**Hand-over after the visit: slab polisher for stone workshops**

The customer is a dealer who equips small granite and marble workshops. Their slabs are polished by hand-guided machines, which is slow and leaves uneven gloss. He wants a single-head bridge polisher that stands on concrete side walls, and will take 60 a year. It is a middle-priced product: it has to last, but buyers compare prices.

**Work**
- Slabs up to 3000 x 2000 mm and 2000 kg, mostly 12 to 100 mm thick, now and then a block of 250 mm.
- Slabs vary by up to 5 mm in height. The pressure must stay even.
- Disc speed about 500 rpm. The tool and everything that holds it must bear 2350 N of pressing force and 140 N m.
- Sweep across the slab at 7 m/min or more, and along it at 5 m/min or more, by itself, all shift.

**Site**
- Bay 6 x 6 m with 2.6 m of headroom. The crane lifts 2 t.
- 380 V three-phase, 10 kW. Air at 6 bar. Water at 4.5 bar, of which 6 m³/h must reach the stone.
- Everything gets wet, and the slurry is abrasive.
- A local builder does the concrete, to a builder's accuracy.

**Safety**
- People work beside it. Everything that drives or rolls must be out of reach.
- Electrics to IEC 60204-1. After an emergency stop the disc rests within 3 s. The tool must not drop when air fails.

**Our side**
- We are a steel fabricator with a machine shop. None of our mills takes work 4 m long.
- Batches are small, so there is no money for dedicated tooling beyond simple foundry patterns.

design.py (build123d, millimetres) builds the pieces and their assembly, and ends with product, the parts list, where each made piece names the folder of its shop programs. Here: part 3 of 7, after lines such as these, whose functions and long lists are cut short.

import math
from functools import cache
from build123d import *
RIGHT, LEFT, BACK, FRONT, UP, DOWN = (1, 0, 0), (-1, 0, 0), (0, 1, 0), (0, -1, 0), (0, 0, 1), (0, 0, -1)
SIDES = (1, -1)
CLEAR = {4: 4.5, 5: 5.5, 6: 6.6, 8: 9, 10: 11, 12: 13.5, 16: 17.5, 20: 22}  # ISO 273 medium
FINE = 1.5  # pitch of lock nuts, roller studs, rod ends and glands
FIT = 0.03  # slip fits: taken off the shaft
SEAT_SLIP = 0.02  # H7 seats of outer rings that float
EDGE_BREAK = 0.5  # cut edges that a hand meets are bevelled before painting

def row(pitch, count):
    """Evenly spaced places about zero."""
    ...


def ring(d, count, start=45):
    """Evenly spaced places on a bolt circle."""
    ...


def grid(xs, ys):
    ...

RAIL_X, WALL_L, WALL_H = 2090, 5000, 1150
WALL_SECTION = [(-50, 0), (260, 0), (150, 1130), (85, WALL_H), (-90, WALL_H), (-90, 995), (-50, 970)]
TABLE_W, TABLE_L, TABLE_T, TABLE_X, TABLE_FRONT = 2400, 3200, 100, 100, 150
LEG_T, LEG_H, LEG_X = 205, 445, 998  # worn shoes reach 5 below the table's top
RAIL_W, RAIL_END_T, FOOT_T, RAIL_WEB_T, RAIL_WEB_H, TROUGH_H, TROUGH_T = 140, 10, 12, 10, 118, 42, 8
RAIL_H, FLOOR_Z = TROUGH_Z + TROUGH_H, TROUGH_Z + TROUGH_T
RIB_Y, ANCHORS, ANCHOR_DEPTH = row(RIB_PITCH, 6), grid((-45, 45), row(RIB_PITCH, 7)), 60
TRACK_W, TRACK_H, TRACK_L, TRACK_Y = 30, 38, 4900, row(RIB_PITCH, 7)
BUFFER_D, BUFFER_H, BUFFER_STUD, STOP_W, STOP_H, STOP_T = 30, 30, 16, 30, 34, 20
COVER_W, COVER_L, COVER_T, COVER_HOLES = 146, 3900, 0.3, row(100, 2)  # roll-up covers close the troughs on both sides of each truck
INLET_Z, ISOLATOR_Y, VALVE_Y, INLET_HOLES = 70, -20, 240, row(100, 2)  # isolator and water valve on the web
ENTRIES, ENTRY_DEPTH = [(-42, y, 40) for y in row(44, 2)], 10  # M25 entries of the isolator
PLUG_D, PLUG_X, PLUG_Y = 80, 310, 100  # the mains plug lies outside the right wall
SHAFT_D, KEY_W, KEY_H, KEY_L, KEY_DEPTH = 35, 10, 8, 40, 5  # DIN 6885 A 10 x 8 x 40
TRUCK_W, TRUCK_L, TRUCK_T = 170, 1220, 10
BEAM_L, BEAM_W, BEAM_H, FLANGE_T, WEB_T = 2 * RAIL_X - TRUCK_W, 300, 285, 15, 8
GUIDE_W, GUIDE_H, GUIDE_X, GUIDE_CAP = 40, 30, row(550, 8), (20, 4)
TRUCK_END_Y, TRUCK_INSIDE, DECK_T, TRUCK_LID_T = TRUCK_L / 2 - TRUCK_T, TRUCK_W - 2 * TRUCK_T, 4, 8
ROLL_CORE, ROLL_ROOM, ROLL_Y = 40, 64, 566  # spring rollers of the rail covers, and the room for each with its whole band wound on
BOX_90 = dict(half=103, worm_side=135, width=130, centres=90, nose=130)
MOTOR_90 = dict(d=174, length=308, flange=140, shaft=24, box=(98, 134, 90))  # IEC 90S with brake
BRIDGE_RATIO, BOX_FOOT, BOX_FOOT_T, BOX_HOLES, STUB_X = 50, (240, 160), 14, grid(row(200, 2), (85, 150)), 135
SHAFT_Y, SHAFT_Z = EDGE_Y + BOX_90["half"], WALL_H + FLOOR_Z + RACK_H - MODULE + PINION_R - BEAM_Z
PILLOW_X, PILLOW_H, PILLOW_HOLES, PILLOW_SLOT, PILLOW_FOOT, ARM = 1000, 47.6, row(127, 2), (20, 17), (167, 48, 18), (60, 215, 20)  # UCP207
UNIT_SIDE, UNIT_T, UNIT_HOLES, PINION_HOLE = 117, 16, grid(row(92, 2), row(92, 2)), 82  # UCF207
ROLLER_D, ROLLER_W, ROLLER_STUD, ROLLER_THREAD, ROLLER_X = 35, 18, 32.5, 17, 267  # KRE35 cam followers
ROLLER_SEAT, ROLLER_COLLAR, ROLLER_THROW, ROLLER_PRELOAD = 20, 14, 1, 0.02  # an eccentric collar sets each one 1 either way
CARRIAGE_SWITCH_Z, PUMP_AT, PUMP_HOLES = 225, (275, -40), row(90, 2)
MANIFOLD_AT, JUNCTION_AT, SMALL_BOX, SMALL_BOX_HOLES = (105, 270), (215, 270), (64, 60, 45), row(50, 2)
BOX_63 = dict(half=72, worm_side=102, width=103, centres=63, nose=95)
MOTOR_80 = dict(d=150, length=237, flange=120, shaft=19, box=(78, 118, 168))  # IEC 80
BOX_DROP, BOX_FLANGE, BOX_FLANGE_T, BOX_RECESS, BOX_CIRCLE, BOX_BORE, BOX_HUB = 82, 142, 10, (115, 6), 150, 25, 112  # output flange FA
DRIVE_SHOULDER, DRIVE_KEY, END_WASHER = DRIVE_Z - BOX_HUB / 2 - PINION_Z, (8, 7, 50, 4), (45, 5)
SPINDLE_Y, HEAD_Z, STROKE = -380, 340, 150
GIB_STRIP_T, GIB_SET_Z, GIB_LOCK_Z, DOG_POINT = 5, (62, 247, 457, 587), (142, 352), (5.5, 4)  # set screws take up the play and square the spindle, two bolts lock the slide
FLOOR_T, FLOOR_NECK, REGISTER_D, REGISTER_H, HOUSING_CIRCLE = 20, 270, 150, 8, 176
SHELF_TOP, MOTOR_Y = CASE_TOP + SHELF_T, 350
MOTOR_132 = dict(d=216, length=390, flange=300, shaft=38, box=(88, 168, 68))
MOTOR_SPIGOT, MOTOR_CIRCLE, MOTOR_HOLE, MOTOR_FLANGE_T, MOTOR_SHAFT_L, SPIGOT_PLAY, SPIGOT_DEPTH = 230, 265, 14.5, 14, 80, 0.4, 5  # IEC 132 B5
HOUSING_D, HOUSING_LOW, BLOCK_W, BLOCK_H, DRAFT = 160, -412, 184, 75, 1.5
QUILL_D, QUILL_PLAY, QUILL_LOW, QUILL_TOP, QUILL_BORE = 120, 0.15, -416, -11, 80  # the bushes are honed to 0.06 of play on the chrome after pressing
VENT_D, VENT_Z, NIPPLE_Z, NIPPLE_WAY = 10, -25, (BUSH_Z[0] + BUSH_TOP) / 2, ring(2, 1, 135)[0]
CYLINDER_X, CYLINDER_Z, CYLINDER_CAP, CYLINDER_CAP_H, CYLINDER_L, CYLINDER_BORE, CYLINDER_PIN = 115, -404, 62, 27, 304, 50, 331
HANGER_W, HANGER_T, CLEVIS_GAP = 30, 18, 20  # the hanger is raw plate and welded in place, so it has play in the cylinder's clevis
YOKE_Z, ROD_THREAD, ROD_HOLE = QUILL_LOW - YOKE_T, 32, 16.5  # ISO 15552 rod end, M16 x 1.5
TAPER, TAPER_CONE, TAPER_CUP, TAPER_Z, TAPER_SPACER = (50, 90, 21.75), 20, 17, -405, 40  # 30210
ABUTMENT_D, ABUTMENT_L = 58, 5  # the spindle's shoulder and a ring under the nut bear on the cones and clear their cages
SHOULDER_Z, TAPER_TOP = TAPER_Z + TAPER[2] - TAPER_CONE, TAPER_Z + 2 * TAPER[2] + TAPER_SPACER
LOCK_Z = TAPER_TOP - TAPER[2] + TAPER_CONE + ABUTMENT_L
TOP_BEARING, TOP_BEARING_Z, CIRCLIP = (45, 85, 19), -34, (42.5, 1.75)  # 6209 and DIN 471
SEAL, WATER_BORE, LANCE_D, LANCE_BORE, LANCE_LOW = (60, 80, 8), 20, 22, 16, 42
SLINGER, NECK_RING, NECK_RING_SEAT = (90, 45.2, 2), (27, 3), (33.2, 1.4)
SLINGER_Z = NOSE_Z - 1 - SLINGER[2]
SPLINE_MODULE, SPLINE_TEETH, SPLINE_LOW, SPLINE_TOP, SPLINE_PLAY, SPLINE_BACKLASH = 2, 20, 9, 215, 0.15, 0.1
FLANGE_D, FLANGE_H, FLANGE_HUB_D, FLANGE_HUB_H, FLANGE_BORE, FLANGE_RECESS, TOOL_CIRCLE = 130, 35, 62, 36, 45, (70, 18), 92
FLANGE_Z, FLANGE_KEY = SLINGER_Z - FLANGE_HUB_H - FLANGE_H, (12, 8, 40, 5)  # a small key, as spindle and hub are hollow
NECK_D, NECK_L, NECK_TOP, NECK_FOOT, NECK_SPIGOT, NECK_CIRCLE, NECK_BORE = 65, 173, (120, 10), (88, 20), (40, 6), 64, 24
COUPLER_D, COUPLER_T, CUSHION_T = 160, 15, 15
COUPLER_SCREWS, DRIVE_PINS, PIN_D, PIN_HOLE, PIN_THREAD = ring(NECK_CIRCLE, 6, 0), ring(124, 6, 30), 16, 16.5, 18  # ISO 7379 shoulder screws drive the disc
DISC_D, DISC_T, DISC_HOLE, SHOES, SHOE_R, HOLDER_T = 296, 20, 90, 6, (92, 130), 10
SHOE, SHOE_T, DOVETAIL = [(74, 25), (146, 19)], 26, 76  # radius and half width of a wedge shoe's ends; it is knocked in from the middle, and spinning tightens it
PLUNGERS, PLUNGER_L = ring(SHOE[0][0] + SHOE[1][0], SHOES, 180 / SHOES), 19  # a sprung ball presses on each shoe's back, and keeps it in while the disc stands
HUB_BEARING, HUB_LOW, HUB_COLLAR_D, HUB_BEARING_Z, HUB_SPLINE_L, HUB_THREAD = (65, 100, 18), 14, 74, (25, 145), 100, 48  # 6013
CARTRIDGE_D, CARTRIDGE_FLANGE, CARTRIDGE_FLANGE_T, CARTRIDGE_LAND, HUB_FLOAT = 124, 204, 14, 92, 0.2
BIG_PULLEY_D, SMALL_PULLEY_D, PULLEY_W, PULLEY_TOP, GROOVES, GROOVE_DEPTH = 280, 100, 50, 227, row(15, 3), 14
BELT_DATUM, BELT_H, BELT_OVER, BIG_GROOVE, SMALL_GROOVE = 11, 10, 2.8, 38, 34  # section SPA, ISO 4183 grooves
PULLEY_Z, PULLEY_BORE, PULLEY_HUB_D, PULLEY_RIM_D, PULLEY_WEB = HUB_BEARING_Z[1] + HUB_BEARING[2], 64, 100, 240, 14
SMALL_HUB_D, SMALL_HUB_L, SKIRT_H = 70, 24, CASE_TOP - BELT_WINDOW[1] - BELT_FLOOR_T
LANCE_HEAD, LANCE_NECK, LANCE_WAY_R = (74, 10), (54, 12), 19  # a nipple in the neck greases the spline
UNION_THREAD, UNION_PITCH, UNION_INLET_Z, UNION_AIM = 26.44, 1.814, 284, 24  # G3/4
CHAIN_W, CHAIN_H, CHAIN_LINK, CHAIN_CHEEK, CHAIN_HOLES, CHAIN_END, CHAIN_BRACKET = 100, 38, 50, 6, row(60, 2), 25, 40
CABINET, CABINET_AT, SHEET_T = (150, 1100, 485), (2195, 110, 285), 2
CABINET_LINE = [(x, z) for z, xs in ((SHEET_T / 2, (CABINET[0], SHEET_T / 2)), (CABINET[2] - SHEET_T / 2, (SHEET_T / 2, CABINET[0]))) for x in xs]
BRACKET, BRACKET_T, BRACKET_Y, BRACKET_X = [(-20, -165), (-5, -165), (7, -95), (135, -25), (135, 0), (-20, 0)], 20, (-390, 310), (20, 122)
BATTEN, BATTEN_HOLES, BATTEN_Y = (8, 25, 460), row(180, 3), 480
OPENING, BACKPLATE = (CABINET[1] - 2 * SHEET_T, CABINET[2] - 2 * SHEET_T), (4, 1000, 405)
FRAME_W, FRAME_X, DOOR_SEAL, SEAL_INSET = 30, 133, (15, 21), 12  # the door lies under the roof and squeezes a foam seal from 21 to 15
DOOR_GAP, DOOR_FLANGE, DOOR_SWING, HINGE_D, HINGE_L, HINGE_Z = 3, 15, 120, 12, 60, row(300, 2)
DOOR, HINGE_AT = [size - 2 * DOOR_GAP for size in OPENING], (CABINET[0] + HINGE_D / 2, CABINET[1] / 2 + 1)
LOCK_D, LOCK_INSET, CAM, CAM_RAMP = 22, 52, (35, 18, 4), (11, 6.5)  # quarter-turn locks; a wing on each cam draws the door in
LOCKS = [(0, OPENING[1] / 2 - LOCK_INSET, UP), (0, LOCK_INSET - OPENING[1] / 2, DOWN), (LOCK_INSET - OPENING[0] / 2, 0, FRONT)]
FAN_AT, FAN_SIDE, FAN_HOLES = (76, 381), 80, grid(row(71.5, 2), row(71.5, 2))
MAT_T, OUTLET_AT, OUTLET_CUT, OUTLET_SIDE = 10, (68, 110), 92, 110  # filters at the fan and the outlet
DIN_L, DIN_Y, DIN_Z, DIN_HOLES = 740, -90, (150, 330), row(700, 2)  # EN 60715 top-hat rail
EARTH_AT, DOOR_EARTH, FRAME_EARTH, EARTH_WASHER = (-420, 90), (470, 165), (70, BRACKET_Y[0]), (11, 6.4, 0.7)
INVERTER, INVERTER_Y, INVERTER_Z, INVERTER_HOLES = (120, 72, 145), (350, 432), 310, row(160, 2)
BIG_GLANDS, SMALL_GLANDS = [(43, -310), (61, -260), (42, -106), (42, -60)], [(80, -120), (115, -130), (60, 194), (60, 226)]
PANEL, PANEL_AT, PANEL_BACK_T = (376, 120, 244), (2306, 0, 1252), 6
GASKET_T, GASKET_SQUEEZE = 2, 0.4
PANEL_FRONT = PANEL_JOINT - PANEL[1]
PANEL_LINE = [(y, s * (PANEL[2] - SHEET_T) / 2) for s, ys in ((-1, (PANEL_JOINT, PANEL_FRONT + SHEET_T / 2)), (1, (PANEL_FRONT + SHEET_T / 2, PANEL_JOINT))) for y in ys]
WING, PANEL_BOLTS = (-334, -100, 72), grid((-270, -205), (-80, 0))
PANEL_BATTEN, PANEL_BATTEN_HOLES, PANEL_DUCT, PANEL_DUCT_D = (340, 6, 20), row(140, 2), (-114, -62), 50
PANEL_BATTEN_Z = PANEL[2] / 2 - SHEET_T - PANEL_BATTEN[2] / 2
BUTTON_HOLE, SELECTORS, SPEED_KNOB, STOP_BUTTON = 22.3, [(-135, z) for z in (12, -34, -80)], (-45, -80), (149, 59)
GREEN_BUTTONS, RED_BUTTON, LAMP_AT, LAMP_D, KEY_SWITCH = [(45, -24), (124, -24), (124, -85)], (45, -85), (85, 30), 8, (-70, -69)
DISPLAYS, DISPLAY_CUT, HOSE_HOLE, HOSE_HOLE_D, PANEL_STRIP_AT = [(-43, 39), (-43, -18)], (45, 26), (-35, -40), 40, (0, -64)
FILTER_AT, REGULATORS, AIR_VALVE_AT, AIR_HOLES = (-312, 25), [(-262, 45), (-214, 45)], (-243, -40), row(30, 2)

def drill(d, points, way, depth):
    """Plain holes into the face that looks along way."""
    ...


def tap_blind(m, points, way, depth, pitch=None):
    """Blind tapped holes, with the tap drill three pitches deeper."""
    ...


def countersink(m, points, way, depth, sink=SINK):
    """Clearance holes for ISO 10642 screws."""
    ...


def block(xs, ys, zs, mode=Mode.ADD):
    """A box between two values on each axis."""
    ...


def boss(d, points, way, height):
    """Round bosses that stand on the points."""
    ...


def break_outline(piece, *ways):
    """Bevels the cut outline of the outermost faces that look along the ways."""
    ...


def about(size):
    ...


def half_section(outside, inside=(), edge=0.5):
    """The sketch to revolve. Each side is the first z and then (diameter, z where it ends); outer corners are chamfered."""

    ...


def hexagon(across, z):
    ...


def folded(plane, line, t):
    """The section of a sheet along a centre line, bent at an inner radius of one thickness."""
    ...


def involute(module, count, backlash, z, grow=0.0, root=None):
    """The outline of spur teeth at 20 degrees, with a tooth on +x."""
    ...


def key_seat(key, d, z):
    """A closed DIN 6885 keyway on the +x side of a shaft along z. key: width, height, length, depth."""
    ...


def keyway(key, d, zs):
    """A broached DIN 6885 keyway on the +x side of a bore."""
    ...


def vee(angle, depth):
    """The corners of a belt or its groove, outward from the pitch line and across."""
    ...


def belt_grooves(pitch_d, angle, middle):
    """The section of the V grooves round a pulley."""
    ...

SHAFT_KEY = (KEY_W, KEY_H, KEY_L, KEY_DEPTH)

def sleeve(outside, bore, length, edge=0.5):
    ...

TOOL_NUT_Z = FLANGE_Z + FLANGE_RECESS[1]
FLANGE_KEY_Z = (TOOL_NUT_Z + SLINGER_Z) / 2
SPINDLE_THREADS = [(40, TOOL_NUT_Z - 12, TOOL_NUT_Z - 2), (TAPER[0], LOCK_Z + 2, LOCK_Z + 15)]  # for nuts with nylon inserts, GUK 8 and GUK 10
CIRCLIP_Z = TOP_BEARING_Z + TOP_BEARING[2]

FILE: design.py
def make_spindle():
    (d0, low0, high0), (d1, low1, high1) = SPINDLE_THREADS
    root = SPLINE_MODULE * (SPLINE_TEETH - 2.5) - 0.5
    outside = [low0, (d0, high0), (d0 - 2.5, TOOL_NUT_Z + 1), (FLANGE_BORE - FIT, SLINGER_Z + SLINGER[2]), (SEAL[0], SHOULDER_Z - ABUTMENT_L), (ABUTMENT_D, SHOULDER_Z), (TAPER[0], LOCK_Z - 1.5), (d1 - 2.5, low1), (d1, high1), (d1 - 2.5, TOP_BEARING_Z),
               (TOP_BEARING[0], CIRCLIP_Z), (CIRCLIP[0], CIRCLIP_Z + CIRCLIP[1] + 0.1), (TOP_BEARING[0], CIRCLIP_Z + 6), (root, SPLINE_TOP)]
    with BuildPart() as spindle:
        revolve(half_section(outside, edge=0.3))
        extrude(involute(SPLINE_MODULE, SPLINE_TEETH, SPLINE_BACKLASH, SPLINE_LOW), amount=SPLINE_TOP - SPLINE_LOW, dir=UP)
        drill(WATER_BORE, [(0, 0, low0)], DOWN, SPLINE_TOP - low0)
        drill(LANCE_D - 0.5, [(0, 0, SPLINE_TOP)], UP, SPLINE_TOP - LANCE_LOW + 10)
        drill(LANCE_D, [(0, 0, SPLINE_TOP)], UP, SPLINE_TOP - LANCE_LOW + 6)  # reamed and nickel-plated for the O-ring
        with Locations((0, 0, SPLINE_TOP)):
            Cone(LANCE_D / 2, LANCE_D / 2 + 1, 1, align=(Align.CENTER, Align.CENTER, Align.MAX), mode=Mode.SUBTRACT)  # leads the O-ring in
        key_seat(FLANGE_KEY, FLANGE_BORE, FLANGE_KEY_Z)
    return spindle.part


def make_bearing_spacer():
    return sleeve(62, TAPER[0] + 0.2, TAPER_SPACER)


def make_abutment_ring():
    return sleeve(ABUTMENT_D, TAPER[0] + 0.2, ABUTMENT_L)


def make_tool_flange():
    top = FLANGE_H + FLANGE_HUB_H
    with BuildPart() as flange:
        revolve(half_section([0, (FLANGE_D, FLANGE_H), (FLANGE_HUB_D, top)], [0, FLANGE_RECESS, (FLANGE_BORE, top)], 1))
        keyway(FLANGE_KEY, FLANGE_BORE, (0, top))
        drill(10, [(x, y, 0) for x, y in ring(TOOL_CIRCLE, 4)], DOWN, FLANGE_H)
    return flange.part


def make_tool_neck():
    with BuildPart() as neck:
        revolve(half_section([-NECK_SPIGOT[1], (NECK_SPIGOT[0] - 2 * FIT, 0), NECK_FOOT, (NECK_D, NECK_L - NECK_TOP[1]), (NECK_TOP[0], NECK_L), (FLANGE_RECESS[0] - 2 * FIT, NECK_L + 5)],
                             [-NECK_SPIGOT[1], (NECK_BORE, NECK_L + 5 - NECK_RING_SEAT[1]), (NECK_RING_SEAT[0], NECK_L + 5)]))
        drill(CLEAR[10], [(x, y, NECK_L) for x, y in ring(TOOL_CIRCLE, 4)], UP, NECK_TOP[1])
        tap_blind(10, [(x, y, 0) for x, y in COUPLER_SCREWS], DOWN, 12)
    return neck.part


def make_coupler_plate():
    with BuildPart() as plate:
        revolve(half_section([0, (COUPLER_D, COUPLER_T)], [0, (NECK_SPIGOT[0], COUPLER_T)], 1))
        drill(CLEAR[10], [(x, y, 0) for x, y in COUPLER_SCREWS], DOWN, COUPLER_T)
        drill(PIN_HOLE, [(x, y, 0) for x, y in DRIVE_PINS], DOWN, COUPLER_T)
    return plate.part


def make_cushion():
    """Lets the disc float and tilt on the stone."""
    with BuildPart() as cushion:
        with BuildSketch():
            Circle(COUPLER_D / 2)
            Circle(DISC_HOLE / 2, mode=Mode.SUBTRACT)
        extrude(amount=CUSHION_T)
        drill(PIN_HOLE, [(x, y, 0) for x, y in DRIVE_PINS], DOWN, CUSHION_T)
    return cushion.part


SHOE_SCREWS = [p for r in SHOE_R for p in ring(2 * r, SHOES, 0)]


def make_disc():
    with BuildPart() as disc:
        with BuildSketch():
            Circle(DISC_D / 2)
            Circle(DISC_HOLE / 2, mode=Mode.SUBTRACT)
        extrude(amount=DISC_T)
        drill(12, [(x, y, DISC_T) for x, y in DRIVE_PINS], UP, DISC_T)
        drill(CLEAR[10], [(x, y, DISC_T) for x, y in SHOE_SCREWS], UP, DISC_T)
        drill(10, [(x, y, DISC_T) for x, y in PLUNGERS], UP, DISC_T)
    return disc.part


def dovetail_foot(over=0):
    """A shoe's foot along x, under z = 0; over lengthens it at both ends."""
    (r0, w0), (r1, w1) = SHOE
    wider = over * (w0 - w1) / (r1 - r0)
    with BuildPart(mode=Mode.PRIVATE) as foot:
        with BuildSketch(Plane(origin=(0, 0, 0), x_dir=RIGHT, z_dir=DOWN)):
            Polygon((r0 - over, -w0 - wider), (r1 + over, wider - w1), (r1 + over, w1 - wider), (r0 - over, w0 + wider), align=None)
        extrude(amount=HOLDER_T, taper=90 - DOVETAIL)
    return foot.part


def make_shoe_holder():
    """Lies between two shoes, and holds one flank of each."""
    with BuildPart() as holder:
        with BuildSketch():
            Circle(DISC_D / 2)
            Polygon(*[(r, s * r * math.tan(math.pi / SHOES)) for r, s in ((SHOE[0][0], -1), (DISC_D, -1), (DISC_D, 1), (SHOE[0][0], 1))], align=None, mode=Mode.INTERSECT)
        extrude(amount=-HOLDER_T)
        add([Rot(0, 0, s * 180 / SHOES) * dovetail_foot(20) for s in SIDES], mode=Mode.SUBTRACT)
        drill(10, [(r, 0, 0) for r in SHOE_R], UP, HOLDER_T)
    return holder.part


# Belt drive


def make_hub_cartridge():
    seat, width = HUB_BEARING[1] + SEAT_SLIP, HUB_BEARING[2]
    low, top = FLOOR_T - REGISTER_H, PULLEY_Z + 2
    with BuildPart() as cartridge:
        revolve(half_section([low, (REGISTER_D - 2 * FIT, FLOOR_T), (CARTRIDGE_FLANGE, FLOOR_T + CARTRIDGE_FLANGE_T), (CARTRIDGE_D, top)], [low, (seat, HUB_BEARING_Z[0] + width + HUB_FLOAT), (CARTRIDGE_LAND, HUB_BEARING_Z[1]), (seat, top)], 1))
        drill(CLEAR[12], [(x, y, FLOOR_T) for x, y in ring(HOUSING_CIRCLE, 4)], DOWN, CARTRIDGE_FLANGE_T)
    return cartridge.part


PULLEY_KEY_Z = (PULLEY_Z + PULLEY_TOP) / 2 - 4
HUB_TOP, HUB_THREAD_L = PULLEY_TOP - 0.5, 14
SPLINE_MINOR = SPLINE_MODULE * (SPLINE_TEETH - 1.5)  # clears the fillets at the roots of the spindle's teeth


def make_spline_hub():
    with BuildPart() as hub:
        revolve(half_section([HUB_LOW, (HUB_COLLAR_D, HUB_BEARING_Z[0]), (HUB_BEARING[0], PULLEY_Z - 1), (PULLEY_BORE - FIT, HUB_TOP)],
                             [HUB_LOW, (SPLINE_MINOR - 1, HUB_LOW + HUB_SPLINE_L), (HUB_THREAD - FINE, HUB_TOP - HUB_THREAD_L), (HUB_THREAD, HUB_TOP)]))
        extrude(involute(SPLINE_MODULE, SPLINE_TEETH, -SPLINE_BACKLASH, HUB_LOW, SPLINE_PLAY, SPLINE_MINOR / 2), amount=HUB_SPLINE_L, dir=UP, mode=Mode.SUBTRACT)
        key_seat(FLANGE_KEY, PULLEY_BORE, PULLEY_KEY_Z)
    return hub.part


def make_hub_spacer():
    return sleeve(HUB_COLLAR_D, HUB_BEARING[0] + 0.2, HUB_BEARING_Z[1] - HUB_BEARING_Z[0] - HUB_BEARING[2])


BIG_PULLEY_H = PULLEY_TOP - PULLEY_Z


def pulley_recess():
    """The cast hollow under the big pulley's web, with draft and fillets."""
    top, lean = BIG_PULLEY_H - PULLEY_WEB, BIG_PULLEY_H * math.tan(math.radians(2 * DRAFT))
    with BuildSketch(Plane.XZ, mode=Mode.PRIVATE) as recess:
        Polygon((PULLEY_HUB_D / 2, -8), (PULLEY_RIM_D / 2, -8), (PULLEY_RIM_D / 2 - lean, top), (PULLEY_HUB_D / 2 + lean, top), align=None)
        fillet(recess.vertices().group_by(Axis.Y)[-1], 6)
    return recess.sketch


def make_spindle_pulley():
    with BuildPart() as pulley:
        revolve(half_section([0, (HUB_COLLAR_D + 2, 4), (PULLEY_HUB_D + 10, BIG_PULLEY_H - PULLEY_W), (BIG_PULLEY_D + 2 * BELT_OVER, BIG_PULLEY_H)], [0, (PULLEY_BORE + 2, 3), (PULLEY_BORE, BIG_PULLEY_H)]))
        revolve(pulley_recess(), mode=Mode.SUBTRACT)
        revolve(belt_grooves(BIG_PULLEY_D, BIG_GROOVE, BIG_PULLEY_H - PULLEY_W / 2), mode=Mode.SUBTRACT)
        keyway(FLANGE_KEY, PULLEY_BORE, (0, BIG_PULLEY_H))
    return pulley.part


def make_motor_pulley():
    top = PULLEY_W + SMALL_HUB_L
    with BuildPart() as pulley:
        revolve(half_section([0, (SMALL_PULLEY_D + 2 * BELT_OVER, PULLEY_W), (SMALL_HUB_D, top)], [0, (MOTOR_132["shaft"], top)]))
        revolve(belt_grooves(SMALL_PULLEY_D, SMALL_GROOVE, PULLEY_W / 2), mode=Mode.SUBTRACT)
        keyway(SHAFT_KEY, MOTOR_132["shaft"], (0, top))
        drill(8, [(0, SMALL_HUB_D / 2, PULLEY_W + SMALL_HUB_L / 2)], BACK, SMALL_HUB_D / 2)
    return pulley.part


LANCE_RING_Z, LANCE_RING = LANCE_LOW + 7, (18, 2.4)
LANCE_THREAD_Z, UNION_Z, UNION_DEPTH = PULLEY_TOP - 10, PULLEY_TOP + LANCE_HEAD[1] + LANCE_NECK[1], 15
LANCE_NIPPLE_Z = UNION_Z - LANCE_NECK[1] / 2


def make_water_lance():
    """Clamps the pulley, carries the rotary union, and slides in the spindle's bore with an O-ring."""
    outside = [LANCE_LOW, (LANCE_D - 0.1, LANCE_RING_Z - 1.6), (LANCE_RING[0], LANCE_RING_Z + 1.6), (LANCE_D - 0.1, LANCE_RING_Z + 8), (LANCE_D - 1, LANCE_THREAD_Z), (HUB_THREAD, PULLEY_TOP - 2.5), (HUB_THREAD - 2.5, PULLEY_TOP),
               (LANCE_HEAD[0], PULLEY_TOP + LANCE_HEAD[1]), (LANCE_NECK[0], UNION_Z)]
    with BuildPart() as lance:
        revolve(half_section(outside, [LANCE_LOW, (LANCE_BORE, UNION_Z - UNION_DEPTH - 3), (UNION_THREAD - UNION_PITCH, UNION_Z - UNION_DEPTH + 3), (UNION_THREAD, UNION_Z)], 0.3))
        drill(5.5, [(x, y, PULLEY_TOP) for x, y in ring(LANCE_HEAD[0] - 10, 2, 90)], DOWN, LANCE_HEAD[1])  # for a pin spanner
        tap_blind(6, [(LANCE_NECK[0] / 2, 0, LANCE_NIPPLE_Z)], RIGHT, 7)
        drill(3, [(LANCE_WAY_R, 0, LANCE_THREAD_Z)], DOWN, LANCE_NIPPLE_Z - LANCE_THREAD_Z)
    return lance.part


# Cabinet and control panel

CABINET_SHELL_L, PANEL_SHELL_L = CABINET[1] - 2 * SHEET_T, PANEL[0] - 2 * SHEET_T


def make_cabinet_shell():
    with BuildPart() as shell:
        extrude(folded(Plane.XZ, CABINET_LINE, SHEET_T), amount=CABINET_SHELL_L / 2, both=True)
        chamfer(shell.edges().filter_by(Axis.Y).group_by(Axis.X)[-1], EDGE_BREAK)  # the lips over and under the door
        for d, places in ((CLEAR[8], grid(BRACKET_X, BRACKET_Y)), (CLEAR[6], [FRAME_EARTH]), (25.5, BIG_GLANDS), (16.5, SMALL_GLANDS)):
            drill(d, [(x, y, 0) for x, y in places], DOWN, SHEET_T)
    return shell.part


def cabinet_end(outward):
    with BuildPart() as end:
        with BuildSketch(Plane.XZ) as outline:
            Rectangle(CABINET[0], CABINET[2], align=Align.MIN)
            fillet(outline.vertices().group_by(Axis.X)[0], 2 * SHEET_T)
        extrude(amount=SHEET_T / 2, both=True)
        break_outline(end, outward)
        inside = end.faces().sort_by(Axis((0, 0, 0), outward))[0]
        chamfer(inside.edges().sort_by(Axis.X)[-1], EDGE_BREAK)  # beside the door; the other inner edges lie in the weld
    return end.part


def make_cabinet_front():
    with BuildPart() as end:
        add(cabinet_end(FRONT))
        drill(FAN_SIDE - 4, [(FAN_AT[0], SHEET_T / 2, FAN_AT[1])], BACK, SHEET_T)
        drill(CLEAR[4], [(FAN_AT[0] + x, SHEET_T / 2, FAN_AT[1] + z) for x, z in FAN_HOLES], BACK, SHEET_T)
    return end.part


def make_cabinet_rear():
    with BuildPart() as end:
        add(cabinet_end(BACK))
        with BuildSketch(Plane.XZ):
            with Locations(OUTLET_AT):
                Rectangle(OUTLET_CUT, OUTLET_CUT)
        extrude(amount=SHEET_T, both=True, mode=Mode.SUBTRACT)
    return end.part


def make_cabinet_batten():
    with BuildPart() as batten:
        Box(*BATTEN)
        drill(6, [(BATTEN[0] / 2, 0, z) for z in BATTEN_HOLES], RIGHT, BATTEN[0])
    return batten.part


def border(sizes, width, t):
    """A flat frame that stands on x = 0."""
    with BuildPart() as frame:
        with BuildSketch(Plane.YZ):
            Rectangle(*sizes)
            RectangleRounded(*(size - 2 * width for size in sizes), 5, mode=Mode.SUBTRACT)
        extrude(amount=t)
    return frame.part


def make_cabinet_frame():
    return border(OPENING, FRAME_W, SHEET_T)


def make_cabinet_door():
    """A pan with its face on x = 0."""
    with BuildPart() as door:
        for plane, size, length in ((Plane.XY, *DOOR), (Plane.XZ, *DOOR[::-1])):
            line = [(x, s * (size - SHEET_T) / 2) for x, s in ((-DOOR_FLANGE, -1), (-SHEET_T / 2, -1), (-SHEET_T / 2, 1), (-DOOR_FLANGE, 1))]
            extrude(folded(plane, line, SHEET_T), amount=length / 2 - 2 * SHEET_T, both=True)
        drill(LOCK_D + 0.5, [(0, y, z) for y, z, _ in LOCKS], RIGHT, SHEET_T)
        drill(CLEAR[6], [(0, DOOR_EARTH[0], DOOR_EARTH[1] - CABINET[2] / 2)], RIGHT, SHEET_T)
    return door.part


DIN_SCREWS = [(DIN_Y + y, z) for y, z in grid(DIN_HOLES, DIN_Z)]
INVERTER_SCREWS = [(y, INVERTER_Z + z) for y, z in grid(INVERTER_Y, INVERTER_HOLES)]


def make_backplate():
    with BuildPart() as plate:
        with BuildSketch(Plane.YZ):
            RectangleRounded(*BACKPLATE[1:], 5)
        extrude(amount=-BACKPLATE[0])
        drill(CLEAR[6], [(0, s * BATTEN_Y, z) for s, z in grid(SIDES, BATTEN_HOLES)], RIGHT, BACKPLATE[0])
        drill(4, [(0, y, z - CABINET[2] / 2) for y, z in DIN_SCREWS + INVERTER_SCREWS], RIGHT, BACKPLATE[0])
        drill(CLEAR[6], [(0, EARTH_AT[0], EARTH_AT[1] - CABINET[2] / 2)], RIGHT, BACKPLATE[0])
    return plate.part


CONTROLS = [*SELECTORS, SPEED_KNOB, *GREEN_BUTTONS, RED_BUTTON, STOP_BUTTON]
AIR_SCREWS = [(x + dx, z) for x, z in (FILTER_AT, *REGULATORS, AIR_VALVE_AT) for dx in AIR_HOLES]
PANEL_STRIP_SCREWS = [(PANEL_STRIP_AT[0] + dx, PANEL_STRIP_AT[1]) for dx in INLET_HOLES]


def make_panel_shell():
    with BuildPart() as shell:
        extrude(folded(Plane.YZ, PANEL_LINE, SHEET_T), amount=PANEL_SHELL_L / 2, both=True)
        with BuildSketch(Plane.XZ.offset(-PANEL_FRONT)):
            with Locations(*CONTROLS):
                Circle(BUTTON_HOLE / 2)  # IEC 60947-5-1, 22 mm
            with Locations(LAMP_AT):
                Circle(LAMP_D / 2 + 0.1)
            with Locations(*DISPLAYS):
                Rectangle(*DISPLAY_CUT)
        extrude(amount=-SHEET_T, mode=Mode.SUBTRACT)
    return shell.part


def panel_end(hole, d):
    with BuildPart() as end:
        with BuildSketch(Plane.YZ) as outline:
            with Locations((PANEL_FRONT, 0)):
                Rectangle(*PANEL[1:], align=(Align.MIN, Align.CENTER))
            fillet(outline.vertices().group_by(Axis.X)[0], 2 * SHEET_T)
        extrude(amount=SHEET_T / 2, both=True)
        drill(d, [(SHEET_T / 2, *hole)], RIGHT, SHEET_T)
    return end.part


def make_panel_left_end():
    return panel_end(HOSE_HOLE, HOSE_HOLE_D)


def make_panel_right_end():
    return panel_end(KEY_SWITCH, BUTTON_HOLE)


def make_panel_batten():
    with BuildPart() as batten:
        Box(*PANEL_BATTEN, align=(Align.CENTER, Align.MAX, Align.CENTER))
        drill(5, [(x, 0, 0) for x in PANEL_BATTEN_HOLES], BACK, PANEL_BATTEN[1])
    return batten.part


def make_panel_gasket():
    with BuildPart() as gasket:
        with BuildSketch(Plane.XZ):
            RectangleRounded(PANEL[0], PANEL[2], 3)
            RectangleRounded(PANEL[0] - 20, 2 * PANEL_BATTEN_Z - PANEL_BATTEN[2], 5, mode=Mode.SUBTRACT)
        extrude(amount=GASKET_T)
        drill(CLEAR[5], [(x, 0, s * PANEL_BATTEN_Z) for s, x in grid(SIDES, PANEL_BATTEN_HOLES)], BACK, GASKET_T)
    return gasket.part


def make_panel_back():
    with BuildPart() as back:
        with BuildSketch(Plane.XZ):
            RectangleRounded(PANEL[0], PANEL[2], 3)
            with Locations(WING[:2]):
                RectangleRounded(-WING[0], WING[2] - WING[1], 3, align=Align.MIN)  # carries the air set
            with Locations(PANEL_DUCT):
                Circle(PANEL_DUCT_D / 2, mode=Mode.SUBTRACT)
        extrude(amount=PANEL_BACK_T)
        break_outline(back, BACK, FRONT)
        drill(CLEAR[8], [(x, 0, z) for x, z in PANEL_BOLTS], BACK, PANEL_BACK_T)
        drill(4, [(x, 0, z) for x, z in AIR_SCREWS + PANEL_STRIP_SCREWS], BACK, PANEL_BACK_T)
        countersink(5, [(x, 0, s * PANEL_BATTEN_Z) for s, x in grid(SIDES, PANEL_BATTEN_HOLES)], BACK, PANEL_BACK_T)
    return back.part


# Bought: concrete work, cast by a builder


def make_wall():
    with BuildPart() as wall:
        with BuildSketch(Plane.XZ):
            Polygon(*WALL_SECTION, align=None)
        extrude(amount=WALL_L / 2, both=True)
        drill(16, [(x, y, WALL_H) for x, y in ANCHORS], UP, ANCHOR_DEPTH)  # cast-in sockets
    return wall.part


def make_table_top():
    with BuildPart() as top:
        Box(TABLE_W, TABLE_L, TABLE_T, align=(Align.CENTER, Align.MIN, Align.MIN))
    return top.part


def make_table_leg():
    with BuildPart() as leg:
        Box(LEG_T, TABLE_L, LEG_H, align=(Align.CENTER, Align.MIN, Align.MIN))
    return leg.part


# Bought: fasteners

SOCKET_HEAD = {4: (7, 3), 5: (8.5, 4), 6: (10, 5), 8: (13, 6), 10: (16, 8), 12: (18, 10)}
BUTTON_HEAD = {4: (7.6, 2.2, 2.5), 5: (9.5, 2.75, 3), 6: (10.5, 3.3, 4), 8: (14, 4.4, 5)}
HEX_HEAD = {6: (10, 4, 5.2), 8: (13, 5.3, 6.8), 10: (16, 6.4, 8.4), 12: (18, 7.5, 10.8), 16: (24, 10, 14.8), 20: (30, 12.5, 18)}
NYLOC = {6: 7, 10: 11.4, 12: 14.4}
WASHERS = {12: (13, 24, 2.5), 20: (21, 37, 3)}


@cache
def standard(name):
    """A standard screw, nut or washer, such as "ISO4762 M8x20"."""
    kind, size = name.split(" M")
    m, length = [*map(float, size.split("x")), 0][:2]
    with BuildPart() as part:
        if kind == "ISO7089":
            add(sleeve(WASHERS[m][1], WASHERS[m][0], WASHERS[m][2], 0))
        elif kind in ("ISO4032", "ISO4035", "ISO7040"):
            extrude(hexagon(HEX_HEAD[m][0], 0), amount=m / 2 if kind == "ISO4035" else HEX_HEAD[m][2], dir=UP)
            if kind == "ISO7040":
                boss(1.4 * m, [(0, 0, 0)], UP, NYLOC[m])
            drill(m, [(0, 0, 0)], DOWN, 2 * m)
        else:
            revolve(half_section([-length, (m, 0)], edge=0.6 * (kind == "ISO4026")))
            if kind == "ISO4017":
                extrude(hexagon(HEX_HEAD[m][0], 0), amount=HEX_HEAD[m][1], dir=UP)
            elif kind == "ISO4762":
                boss(SOCKET_HEAD[m][0], [(0, 0, 0)], UP, m)
                extrude(hexagon(SOCKET_HEAD[m][1], m), amount=0.55 * m, dir=DOWN, mode=Mode.SUBTRACT)
            elif kind == "ISO7380":
                d, high, key = BUTTON_HEAD[m]
                revolve(Face(Wire.make_polygon([(0, 0, 0), (d / 2, 0, 0), (0.45 * d, 0, 0.45 * high), (0.25 * d, 0, high), (0, 0, high)])))
                extrude(hexagon(key, high), amount=0.6 * high, dir=DOWN, mode=Mode.SUBTRACT)
            else:
                if kind == "ISO10642":
                    Cone(m / 2, 1.12 * m, 0.62 * m, align=(Align.CENTER, Align.CENTER, Align.MAX))
                extrude(hexagon(m / 2, 0), amount=0.4 * m, dir=DOWN, mode=Mode.SUBTRACT)
    return part.part


def make_key(key):
    """DIN 6885 A, lying as in key_seat with its floor on x = 0."""
    with BuildPart() as part:
        with BuildSketch(Plane(origin=(0, 0, 0), x_dir=UP, z_dir=RIGHT)):
            SlotOverall(key[2], key[0])
        extrude(amount=key[1])
    return part.part


def make_lock_nut(m, d, high):
    """A slotted nut with a collar that holds its nylon insert."""
    with BuildPart() as nut:
        revolve(half_section([0, (d, high - 3), (d - 6, high)], [0, (m, high)], 1))
        with PolarLocations(d / 2, 4):
            Box(5, 6, 2 * high, mode=Mode.SUBTRACT)
    return nut.part


def make_circlip(groove, t):
    with BuildPart() as clip:
        add(sleeve(1.22 * groove, groove, t, 0))
        block((-3, 3), (-groove, 0), (0, t), Mode.SUBTRACT)
    return clip.part

def make_dog_point_screw():
    """ISO 4028 M8 x 40; its shoulder is on z = 0."""
    top = 40 - DOG_POINT[1]
    with BuildPart() as screw:
        revolve(half_section([-DOG_POINT[1], (DOG_POINT[0], 0), (8, top)], edge=0.3))
        extrude(hexagon(4, top), amount=4, dir=DOWN, mode=Mode.SUBTRACT)
    return screw.part


def make_plunger():
    """Its ball ends on z = 0."""
    with BuildPart() as plunger:
        revolve(half_section([0, (4, 1.5), (10, PLUNGER_L)], edge=0.6))
        extrude(hexagon(5, PLUNGER_L), amount=4, dir=DOWN, mode=Mode.SUBTRACT)
    return plunger.part


def make_guide_cap():
    with BuildPart() as cap:
        revolve(half_section([0.5 - GUIDE_CAP[1], (GUIDE_CAP[0] + 0.09, 0)], edge=0.3))
    return cap.part


def make_shoulder_screw():
    grip = COUPLER_T + CUSHION_T
    with BuildPart() as screw:
        revolve(half_section([-grip - PIN_THREAD, (12, -grip), (PIN_D, 0), (24, 11)]))
        extrude(hexagon(8, 11), amount=6, dir=DOWN, mode=Mode.SUBTRACT)
    return screw.part


def make_buffer(high=BUFFER_H):
    with BuildPart() as buffer:
        revolve(half_section([-BUFFER_STUD, (8, 0), (BUFFER_D, high)], edge=1))
    return buffer.part


# Bought: roll-up rail covers


def make_rail_cover(length):
    """The band runs from its roll down under the wiper, and along +y on z = 0; the rest of it is wound on the roll."""
    roll = math.sqrt((ROLL_CORE / 2) ** 2 + (COVER_L - length) * COVER_T / math.pi)
    underside = [(0, ROLL_ROOM / 2 - roll + COVER_T), (TRUCK_L / 2 - ROLL_Y, 0), (length, 0)]
    with BuildPart() as band:
        with BuildSketch(Plane.YZ):
            Polygon(*underside, *[(y, z + COVER_T) for y, z in underside[::-1]], align=None)
            with Locations((0, ROLL_ROOM / 2)):
                Circle(roll)
                Circle(ROLL_CORE / 2, mode=Mode.SUBTRACT)
        extrude(amount=COVER_W / 2, both=True)
    return band.part


def make_cover_roller():
    with BuildPart() as roller:
        revolve(half_section([-TRUCK_INSIDE / 2, (20, -COVER_W / 2), (ROLL_CORE, COVER_W / 2), (20, TRUCK_INSIDE / 2)]))
        for s in SIDES:
            drill(6, [(0, 0, s * TRUCK_INSIDE / 2)], (0, 0, s), 14)
    return roller.part


COVER_BAR_T = FLOOR_Z + TRACK_H + COVER_T - RAIL_H


def make_cover_bar():
    with BuildPart() as bar:
        Box(COVER_W, RAIL_END_T, COVER_BAR_T, align=(Align.CENTER, Align.CENTER, Align.MIN))
        countersink(4, [(x, 0, COVER_BAR_T) for x in COVER_HOLES], UP, COVER_BAR_T, 0)
    return bar.part


# Bought: bearings and seals


def make_inner_ring(bearing):
    bore, outside, width = bearing
    land = bore + 0.32 * (outside - bore)
    with BuildPart() as race:
        revolve(half_section([0, (land, 0.3 * width), (land + 0.3 * (outside - bore), 0.7 * width), (land, width)], [0, (bore, width)]))
    return race.part


def make_outer_ring(bearing):
    bore, outside, width = bearing
    land, rim = bore + 0.32 * (outside - bore) + 0.1, outside - 0.3 * (outside - bore)
    with BuildPart() as race:
        revolve(half_section([0, (outside, width)], [0, (rim, 0.6), (land, 0.3 * width - 0.05), (land + 0.3 * (outside - bore), 0.7 * width + 0.05), (land, width - 0.6), (rim, width)]))
    return race.part


def taper_ring(points):
    with BuildPart() as race:
        revolve(Face(Wire.make_polygon([(d / 2, 0, z) for d, z in points])))
    return race.part


def make_taper_cup():
    return taper_ring([(73.5, 0), (TAPER[1] - 2, 0), (TAPER[1], 1), (TAPER[1], TAPER_CUP), (83.2, TAPER_CUP)])


def make_taper_cone():
    low = TAPER[2] - TAPER_CONE
    return taper_ring([(TAPER[0], low + 1), (TAPER[0] + 2, low), (66, low), (75, 2.8), (83.1, TAPER_CUP), (68, TAPER[2] - 1), (68, TAPER[2]), (TAPER[0] + 2, TAPER[2]), (TAPER[0], TAPER[2] - 1)])


INSERT = [-17.5, (46, -8), (60, 8), (46, 25.4)]  # UC207
INSERT_ROOM = [-30, (46.1, -8.05), (60.1, 8.05), (46.1, 11), (54, 30)]
GRUB_Z, GRUB_WAYS = 18.4, [(math.cos(a), math.sin(a), 0) for a in (math.radians(120), math.radians(240))]


def make_bearing_insert():
    with BuildPart() as insert:
        revolve(half_section(INSERT, [INSERT[0], (SHAFT_D, INSERT[-1][1])]))
        for x, y, _ in GRUB_WAYS:
            drill(8, [(SHAFT_D * x, SHAFT_D * y, GRUB_Z)], (x, y, 0), SHAFT_D)
    return insert.part


def make_pillow_block():
    """Its foot is on x = PILLOW_H, the shaft along z."""
    with BuildPart() as housing:
        block((PILLOW_H - PILLOW_FOOT[2], PILLOW_H), about(PILLOW_FOOT[0]), about(PILLOW_FOOT[1]))
        with BuildSketch():
            Circle(45)
            Rectangle(PILLOW_H - 5, 90, align=(Align.MIN, Align.CENTER))
        extrude(amount=14, both=True)
        revolve(half_section(INSERT_ROOM, edge=0), mode=Mode.SUBTRACT)
        with BuildSketch(Plane.YZ.offset(PILLOW_H)):
            with Locations(*[(y, 0) for y in PILLOW_HOLES]):
                SlotOverall(*PILLOW_SLOT)
        extrude(amount=-PILLOW_FOOT[2], mode=Mode.SUBTRACT)
    return housing.part


UNIT_MIDDLE = 19


def make_flange_unit():
    with BuildPart() as housing:
        with BuildSketch(Plane.XY.offset(-UNIT_MIDDLE)):
            RectangleRounded(UNIT_SIDE, UNIT_SIDE, 12)
        extrude(amount=UNIT_T)
        boss(88, [(0, 0, -UNIT_MIDDLE)], UP, 33)
        revolve(half_section(INSERT_ROOM, edge=0), mode=Mode.SUBTRACT)
        drill(14, [(x, y, -UNIT_MIDDLE) for x, y in UNIT_HOLES], DOWN, UNIT_T)
    return housing.part


def make_roller_stud():
    with BuildPart() as stud:
        revolve(half_section([-ROLLER_STUD, (16, 0), (27, 3), (21, ROLLER_W - 1), (27, ROLLER_W + 1.5)], edge=0.4))
        boss(ROLLER_SEAT - FIT, [(ROLLER_THROW, 0, 0)], DOWN, ROLLER_COLLAR)
        extrude(hexagon(8, ROLLER_W + 1.5), amount=6, dir=DOWN, mode=Mode.SUBTRACT)
    return stud.part


def make_roller():
    with BuildPart() as roller:
        revolve(half_section([1, (ROLLER_D, ROLLER_W + 1)], [1, (27.4, 3.05), (21.05, ROLLER_W - 1.05), (27.4, ROLLER_W + 1)]))
    return roller.part


def make_lip_seal(shaft, outside, width):
    with BuildPart() as seal:
        revolve(half_section([0, (outside, width)], [0, (shaft, 2.5), (outside - 5, width)], 0.6))
    return seal.part


def make_o_ring(bore, cord):
    """ISO 3601, as it is before it is squeezed."""
    with BuildPart() as seal:
        Torus((bore + cord) / 2, cord / 2, align=(Align.CENTER, Align.CENTER, Align.MIN))
    return seal.part


def make_belt():
    lean = math.asin((BIG_PULLEY_D - SMALL_PULLEY_D) / 2 / MOTOR_Y)
    big, small = ((d / 2 * math.cos(lean), y + d / 2 * math.sin(lean)) for d, y in ((BIG_PULLEY_D, 0), (SMALL_PULLEY_D, MOTOR_Y)))
    with BuildPart() as belt:
        with BuildLine() as pitch_line:
            Line(big, small)
            ThreePointArc(small, (0, MOTOR_Y + SMALL_PULLEY_D / 2), (-small[0], small[1]))
            Line((-small[0], small[1]), (-big[0], big[1]))
            ThreePointArc((-big[0], big[1]), (0, -BIG_PULLEY_D / 2), big)
        with BuildSketch(Plane(origin=(*big, 0), x_dir=(math.cos(lean), math.sin(lean), 0), z_dir=(-math.sin(lean), math.cos(lean), 0))):
            Polygon(*vee(SMALL_GROOVE, BELT_H), align=None)
        sweep(path=pitch_line.wire())
    return belt.part


# Bought: motors and gearboxes. A motor stands on its flange at z = 0, with its terminal box on +x.


def rotor_steps(motor, low):
    d, length, shaft = motor["d"], motor["length"], motor["shaft"]
    return [low, (shaft, 0.14 * length), (0.5 * d, 0.62 * length), (shaft, 0.76 * length), (0.75 * d, 0.86 * length)]


def make_motor(motor):
    d, length, (side, reach, middle) = motor["d"], motor["length"], motor["box"]
    room = rotor_steps(motor, -10)
    with BuildPart() as frame:
        with BuildSketch(Plane.XY.offset(0.1 * length)):
            Circle(0.43 * d)
            with PolarLocations(0.45 * d, 28):
                Rectangle(0.09 * d, 0.025 * d)
        extrude(amount=0.6 * length)
        boss(motor["flange"], [(0, 0, 0)], UP, MOTOR_FLANGE_T)
        boss(0.8 * d, [(0, 0, 0)], UP, 0.1 * length)
        revolve(Face(Wire.make_polygon([(r * d, 0, z) for r, z in ((0, 0.7 * length), (0.5, 0.7 * length), (0.5, length - 0.14 * d), (0.46, length - 0.08 * d), (0.3, length), (0, length))])))
        with BuildSketch(Plane.XY.offset(length)):
            with GridLocations(0.09 * d, 0.09 * d, 4, 4):
                Rectangle(0.06 * d, 0.06 * d)
        extrude(amount=-4, mode=Mode.SUBTRACT)  # air grille
        block((0.3 * d, reach - 8), about(side - 6), (middle - side / 2 + 3, middle + side / 2 - 3))
        block((reach - 8, reach), about(side), (middle - side / 2, middle + side / 2))
        revolve(half_section([room[0], *[(dia + 0.1, z + 0.05 * (1 if k % 2 else -1)) for k, (dia, z) in enumerate(room[1:])]], edge=0), mode=Mode.SUBTRACT)
    return frame.part


def make_spindle_motor():
    with BuildPart() as motor:
        add(make_motor(MOTOR_132))
        add(Pos(0, 0, -4) * sleeve(MOTOR_SPIGOT, MOTOR_132["shaft"] + 0.1, 4, 0))
        drill(MOTOR_HOLE, [(x, y, 0) for x, y in ring(MOTOR_CIRCLE, 4)], DOWN, MOTOR_FLANGE_T)
    return motor.part


def make_spindle_rotor():
    with BuildPart() as rotor:
        revolve(half_section(rotor_steps(MOTOR_132, -MOTOR_SHAFT_L)))
        add(Pos(MOTOR_132["shaft"] / 2 - KEY_DEPTH, 0, -MOTOR_SHAFT_L / 2 - 2) * make_key((KEY_W, KEY_H, 70)))
    return rotor.part


def make_worm_rotor(motor, box):
    """The motor's rotor with the worm on its shaft."""
    worm, nose = 0.52 * box["centres"], box["nose"]
    with BuildPart() as rotor:
        revolve(half_section(rotor_steps(motor, -nose - 0.8 * box["half"])))
        boss(worm, [(0, 0, -nose - worm)], UP, 2 * worm)
    return rotor.part


def wheel_d(box):
    return 1.48 * box["centres"] - 1


def worm_case(box, motor, hub):
    """The output is along z; the worm lies along x, with its motor toward -x."""
    half, side, width, a, worm = box["half"], box["worm_side"], box["width"], box["centres"], 0.52 * box["centres"]
    with BuildPart() as case:
        with BuildSketch():
            with Locations((0, -half)):
                RectangleRounded(2 * half, half + side, 12, align=(Align.CENTER, Align.MIN))
        extrude(amount=width / 2, both=True)
        with Locations(*[(0, side, z) for z in row(width / 6, 5)]):
            Box(1.5 * half, 10, width / 14, mode=Mode.SUBTRACT)  # cooling grooves
        boss(2.2 * motor["shaft"] + 20, [(0, a, 0)], LEFT, box["nose"])
        boss(motor["flange"], [(-box["nose"], a, 0)], RIGHT, 12)
        drill(motor["shaft"] + 0.1, [(-box["nose"], a, 0)], LEFT, box["nose"] + 0.8 * half + 1)
        drill(worm + 4, [(-worm - 1, a, 0)], LEFT, 2 * worm + 2)
        Cylinder(wheel_d(box) / 2 + 3, 0.45 * a + 0.1, mode=Mode.SUBTRACT)
        Cylinder(hub / 2 + 0.05, width, mode=Mode.SUBTRACT)
    return case.part


def make_carriage_gearbox():
    with BuildPart() as case:
        add(worm_case(BOX_63, MOTOR_80, 40))
        with BuildSketch(Plane.XY.offset(-BOX_DROP)):
            RectangleRounded(BOX_FLANGE, BOX_FLANGE, 18)
        extrude(amount=BOX_FLANGE_T)
        boss(110, [(0, 0, -BOX_DROP)], UP, BOX_DROP - BOX_63["width"] / 2)
        drill(80, [(0, 0, -BOX_DROP)], DOWN, BOX_DROP - BOX_63["width"] / 2)
        drill(BOX_RECESS[0], [(0, 0, -BOX_DROP)], DOWN, BOX_RECESS[1])
        drill(CLEAR[10], [(x, y, -BOX_DROP) for x, y in ring(BOX_CIRCLE, 4)], DOWN, BOX_FLANGE_T)
    return case.part


def make_carriage_worm_wheel():
    with BuildPart() as gear:
        Cylinder(wheel_d(BOX_63) / 2, 0.45 * BOX_63["centres"])
        add(Pos(0, 0, -BOX_HUB / 2) * sleeve(40, BOX_BORE, BOX_HUB))
        drill(BOX_BORE, [(0, 0, BOX_HUB / 2)], UP, BOX_HUB)
        keyway(DRIVE_KEY, BOX_BORE, about(BOX_HUB))
    return gear.part


def make_bridge_gearbox():
    face, low = BOX_90["half"], FLANGE_T - SHAFT_Z
    with BuildPart() as case:
        add(worm_case(BOX_90, MOTOR_90, 50))
        block((face - BOX_FOOT_T, face), (low, low + BOX_FOOT[1]), about(BOX_FOOT[0]))
        drill(CLEAR[12], [(face, z - SHAFT_Z, x) for x, z in BOX_HOLES], RIGHT, BOX_FOOT_T)
    return case.part


def make_bridge_worm_wheel():
    with BuildPart() as gear:
        Cylinder(wheel_d(BOX_90) / 2, 0.45 * BOX_90["centres"])
        revolve(half_section([-STUB_X, (SHAFT_D, -70), (50, 70), (SHAFT_D, STUB_X)]))
        with Locations(*[(SHAFT_D / 2 - KEY_DEPTH, 0, s * (STUB_X - 29)) for s in SIDES]):
            add(make_key(SHAFT_KEY))
    return gear.part


# Bought: air, water and oil

TIE_RODS, ROD_END = grid(row(48, 2), row(48, 2)), QUILL_LOW - CYLINDER_Z
PORT_Z, PORT_D, PORT_PITCH = (CYLINDER_CAP_H / 2, CYLINDER_L - CYLINDER_CAP_H / 2), 13.16, 1.337  # G1/4


def make_cylinder_caps():
    with BuildPart() as caps:
        with BuildSketch(Plane.XY, Plane.XY.offset(CYLINDER_L - CYLINDER_CAP_H)):
            RectangleRounded(CYLINDER_CAP, CYLINDER_CAP, 6)
        extrude(amount=CYLINDER_CAP_H)
        boss(6, [(x, y, 0) for x, y in TIE_RODS], UP, CYLINDER_L)
        for s in SIDES:
            block((-15, 15), (s * CLEVIS_GAP / 2, s * (CLEVIS_GAP / 2 + 12)), (CYLINDER_L, CYLINDER_PIN + 14))
        drill(12.5, [(0, CYLINDER_CAP / 2, CYLINDER_PIN)], BACK, CYLINDER_CAP)
        drill(20.05, [(0, 0, 0)], DOWN, CYLINDER_CAP_H)
        drill(PORT_D, [(CYLINDER_CAP / 2, 0, z) for z in PORT_Z], RIGHT, 11)
    return caps.part


def make_cylinder_barrel():
    return sleeve(CYLINDER_BORE + 5, CYLINDER_BORE, CYLINDER_L - 2 * CYLINDER_CAP_H, 0)


def make_piston_rod():
    top = CYLINDER_L - CYLINDER_CAP_H
    with BuildPart() as rod:
        revolve(half_section([ROD_END - ROD_THREAD, (16, ROD_END), (20, CYLINDER_CAP_H + STROKE), (CYLINDER_BORE - 0.05, top)]))
    return rod.part


def make_reed_switch():
    with BuildPart() as switch:
        block((-2, 9), (-2, 10), about(26))
        Cylinder(3, 26, mode=Mode.SUBTRACT)
    return switch.part


def make_air_elbow():
    with BuildPart() as elbow:
        revolve(half_section([-9, (PORT_D, 0), (17, 6), (14, 22)]))
        boss(14, [(0, 0, 14)], RIGHT, 22)
    return elbow.part


def make_union_rotor():
    with BuildPart() as rotor:
        revolve(half_section([-11, (UNION_THREAD, 0), (36, 5), (24, 12), (32, 20), (24, 24)], [-11, (LANCE_BORE, 24)]))
    return rotor.part


def make_union_body():
    inlet = UNION_INLET_Z - UNION_Z
    with BuildPart() as body:
        revolve(half_section([6, (50, inlet + 15)], edge=3))
        boss(26, [(0, 0, inlet)], BACK, 50)
        revolve(half_section([6, (24.1, 11.95), (32.1, 20.05), (24.1, inlet + 10)], edge=0), mode=Mode.SUBTRACT)
        drill(19, [(0, 50, inlet)], BACK, 50)
    return body.part


def make_small_box():
    with BuildPart() as box:
        with BuildSketch():
            RectangleRounded(*SMALL_BOX[:2], 4)
        extrude(amount=SMALL_BOX[2])
        drill(CLEAR[5], [(x, 0, 0) for x in SMALL_BOX_HOLES], DOWN, SMALL_BOX[2])
    return box.part


def make_oil_pump():
    with BuildPart() as pump:
        block(about(70), about(110), (0, 8))
        block(about(66), about(66), (8, 52))
        block(about(72), about(72), (52, 62))
        boss(24, [(12, 0, 62)], UP, 14)
        with BuildSketch(Plane.XZ):
            Polygon((-20, 8), (-4, 8), (-58, 78), (-70, 72), align=None)  # hand lever
        extrude(amount=40)
        drill(CLEAR[6], [(0, y, 0) for y in PUMP_HOLES], DOWN, 8)
    return pump.part


def make_oiler():
    with BuildPart() as oiler:
        revolve(half_section([-8, (6, 0), (10, 9)]))
        boss(14, [(-28, 0, 10)], RIGHT, 56)
    return oiler.part


def make_grease_nipple():
    """DIN 71412 A."""
    with BuildPart() as nipple:
        revolve(half_section([-5.5, (6, 0), (4.5, 6), (6.5, 9.5)], edge=1))
        extrude(hexagon(7, 0), amount=3, dir=UP)
    return nipple.part


def make_breather():
    with BuildPart() as breather:
        revolve(half_section([-8, (VENT_D, 0), (11, 14)], edge=1))
        extrude(hexagon(13, 0), amount=4, dir=UP)
        drill(5, [(0, 0, -8)], DOWN, 19)
        drill(1, [(0, 0, 14)], UP, 3)
    return breather.part


def eared_box(xs, ys, high, m):
    """A case on z = 0 with an ear at each end of x."""
    with BuildPart() as case:
        block((INLET_HOLES[0] - 9, INLET_HOLES[1] + 9), about(24), (0, 4))
        with BuildSketch():
            RectangleRounded(xs, ys, 5)
        extrude(amount=high)
        drill(CLEAR[m], [(x, 0, 0) for x in INLET_HOLES], DOWN, 4)
    return case.part


def make_isolator():
    with BuildPart() as isolator:
        add(eared_box(84, 80, 64, 6))
        boss(50, [(0, 0, 64)], UP, 6)
        block(about(48), about(10), (70, 86))
        drill(25, ENTRIES, LEFT, ENTRY_DEPTH)
    return isolator.part


def make_mains_plug():
    """IEC 60309, 32 A, five poles. The cable enters at z = 0."""
    with BuildPart() as plug:
        revolve(half_section([0, (34, 25), (58, 95), (PLUG_D, 125), (63.4, 170)], edge=2))
        drill(57, [(0, 0, 170)], UP, 45)
        boss(6, [(x, y, 125) for x, y in ring(30.3, 5, 90)], UP, 40)
    return plug.part


def make_water_valve():
    with BuildPart() as valve:
        add(eared_box(76, 56, 66, 6))
        boss(42, [(0, 0, 40)], RIGHT, 44)  # G1 1/4 inlet
        boss(26, [(0, 0, 40)], LEFT, 44)
        drill(19, [(44, 0, 40)], RIGHT, 88)
        block(about(40), (28, 48), (22, 58))
    return valve.part


AIR_DEPTH = 36


def air_unit(wide, high):
    """The body of an air unit, with its back on y = 0."""
    with BuildPart() as unit:
        block(about(wide), (-AIR_DEPTH, 0), about(high))
        drill(CLEAR[4], [(x, 0, 0) for x in AIR_HOLES], BACK, AIR_DEPTH)
    return unit.part


def make_air_filter():
    with BuildPart() as unit:
        add(air_unit(42, 40))
        boss(34, [(0, -AIR_DEPTH / 2, 0)], DOWN, 105)
        boss(12, [(0, -AIR_DEPTH / 2, 0)], DOWN, 120)
        boss(28, [(0, -AIR_DEPTH / 2, 0)], UP, 52)
        boss(21, [(-21, -13, -6)], LEFT, 14)  # G1/2 inlet
        drill(CLEAR[4], [(x, 0, 0) for x in AIR_HOLES], BACK, AIR_DEPTH)
    return unit.part


def make_regulator():
    with BuildPart() as unit:
        add(air_unit(42, 36))
        boss(26, [(0, -AIR_DEPTH / 2, 18)], UP, 22)
        boss(21, [(0, -AIR_DEPTH, 0)], FRONT, 16)  # gauge
    return unit.part


def make_air_valve():
    with BuildPart() as unit:
        add(air_unit(60, 34))
        block((-46, -30), (-30, -6), about(26))  # solenoid
    return unit.part


def make_shoe():
    with BuildPart() as shoe:
        add(dovetail_foot())
        extrude(shoe.faces().sort_by(Axis.Z)[0], amount=SHOE_T - HOLDER_T)
    return shoe.part


# Bought: electrics


def make_chain_bracket():
    ends = (CHAIN_END - CHAIN_BRACKET, CHAIN_END)
    with BuildPart() as bracket:
        block(ends, about(CHAIN_W), (0, CHAIN_H))
        block(ends, about(CHAIN_W - 2 * CHAIN_CHEEK), (CHAIN_CHEEK, CHAIN_H), Mode.SUBTRACT)
        countersink(6, [(0, y, CHAIN_CHEEK) for y in CHAIN_HOLES], UP, CHAIN_CHEEK)
    return bracket.part
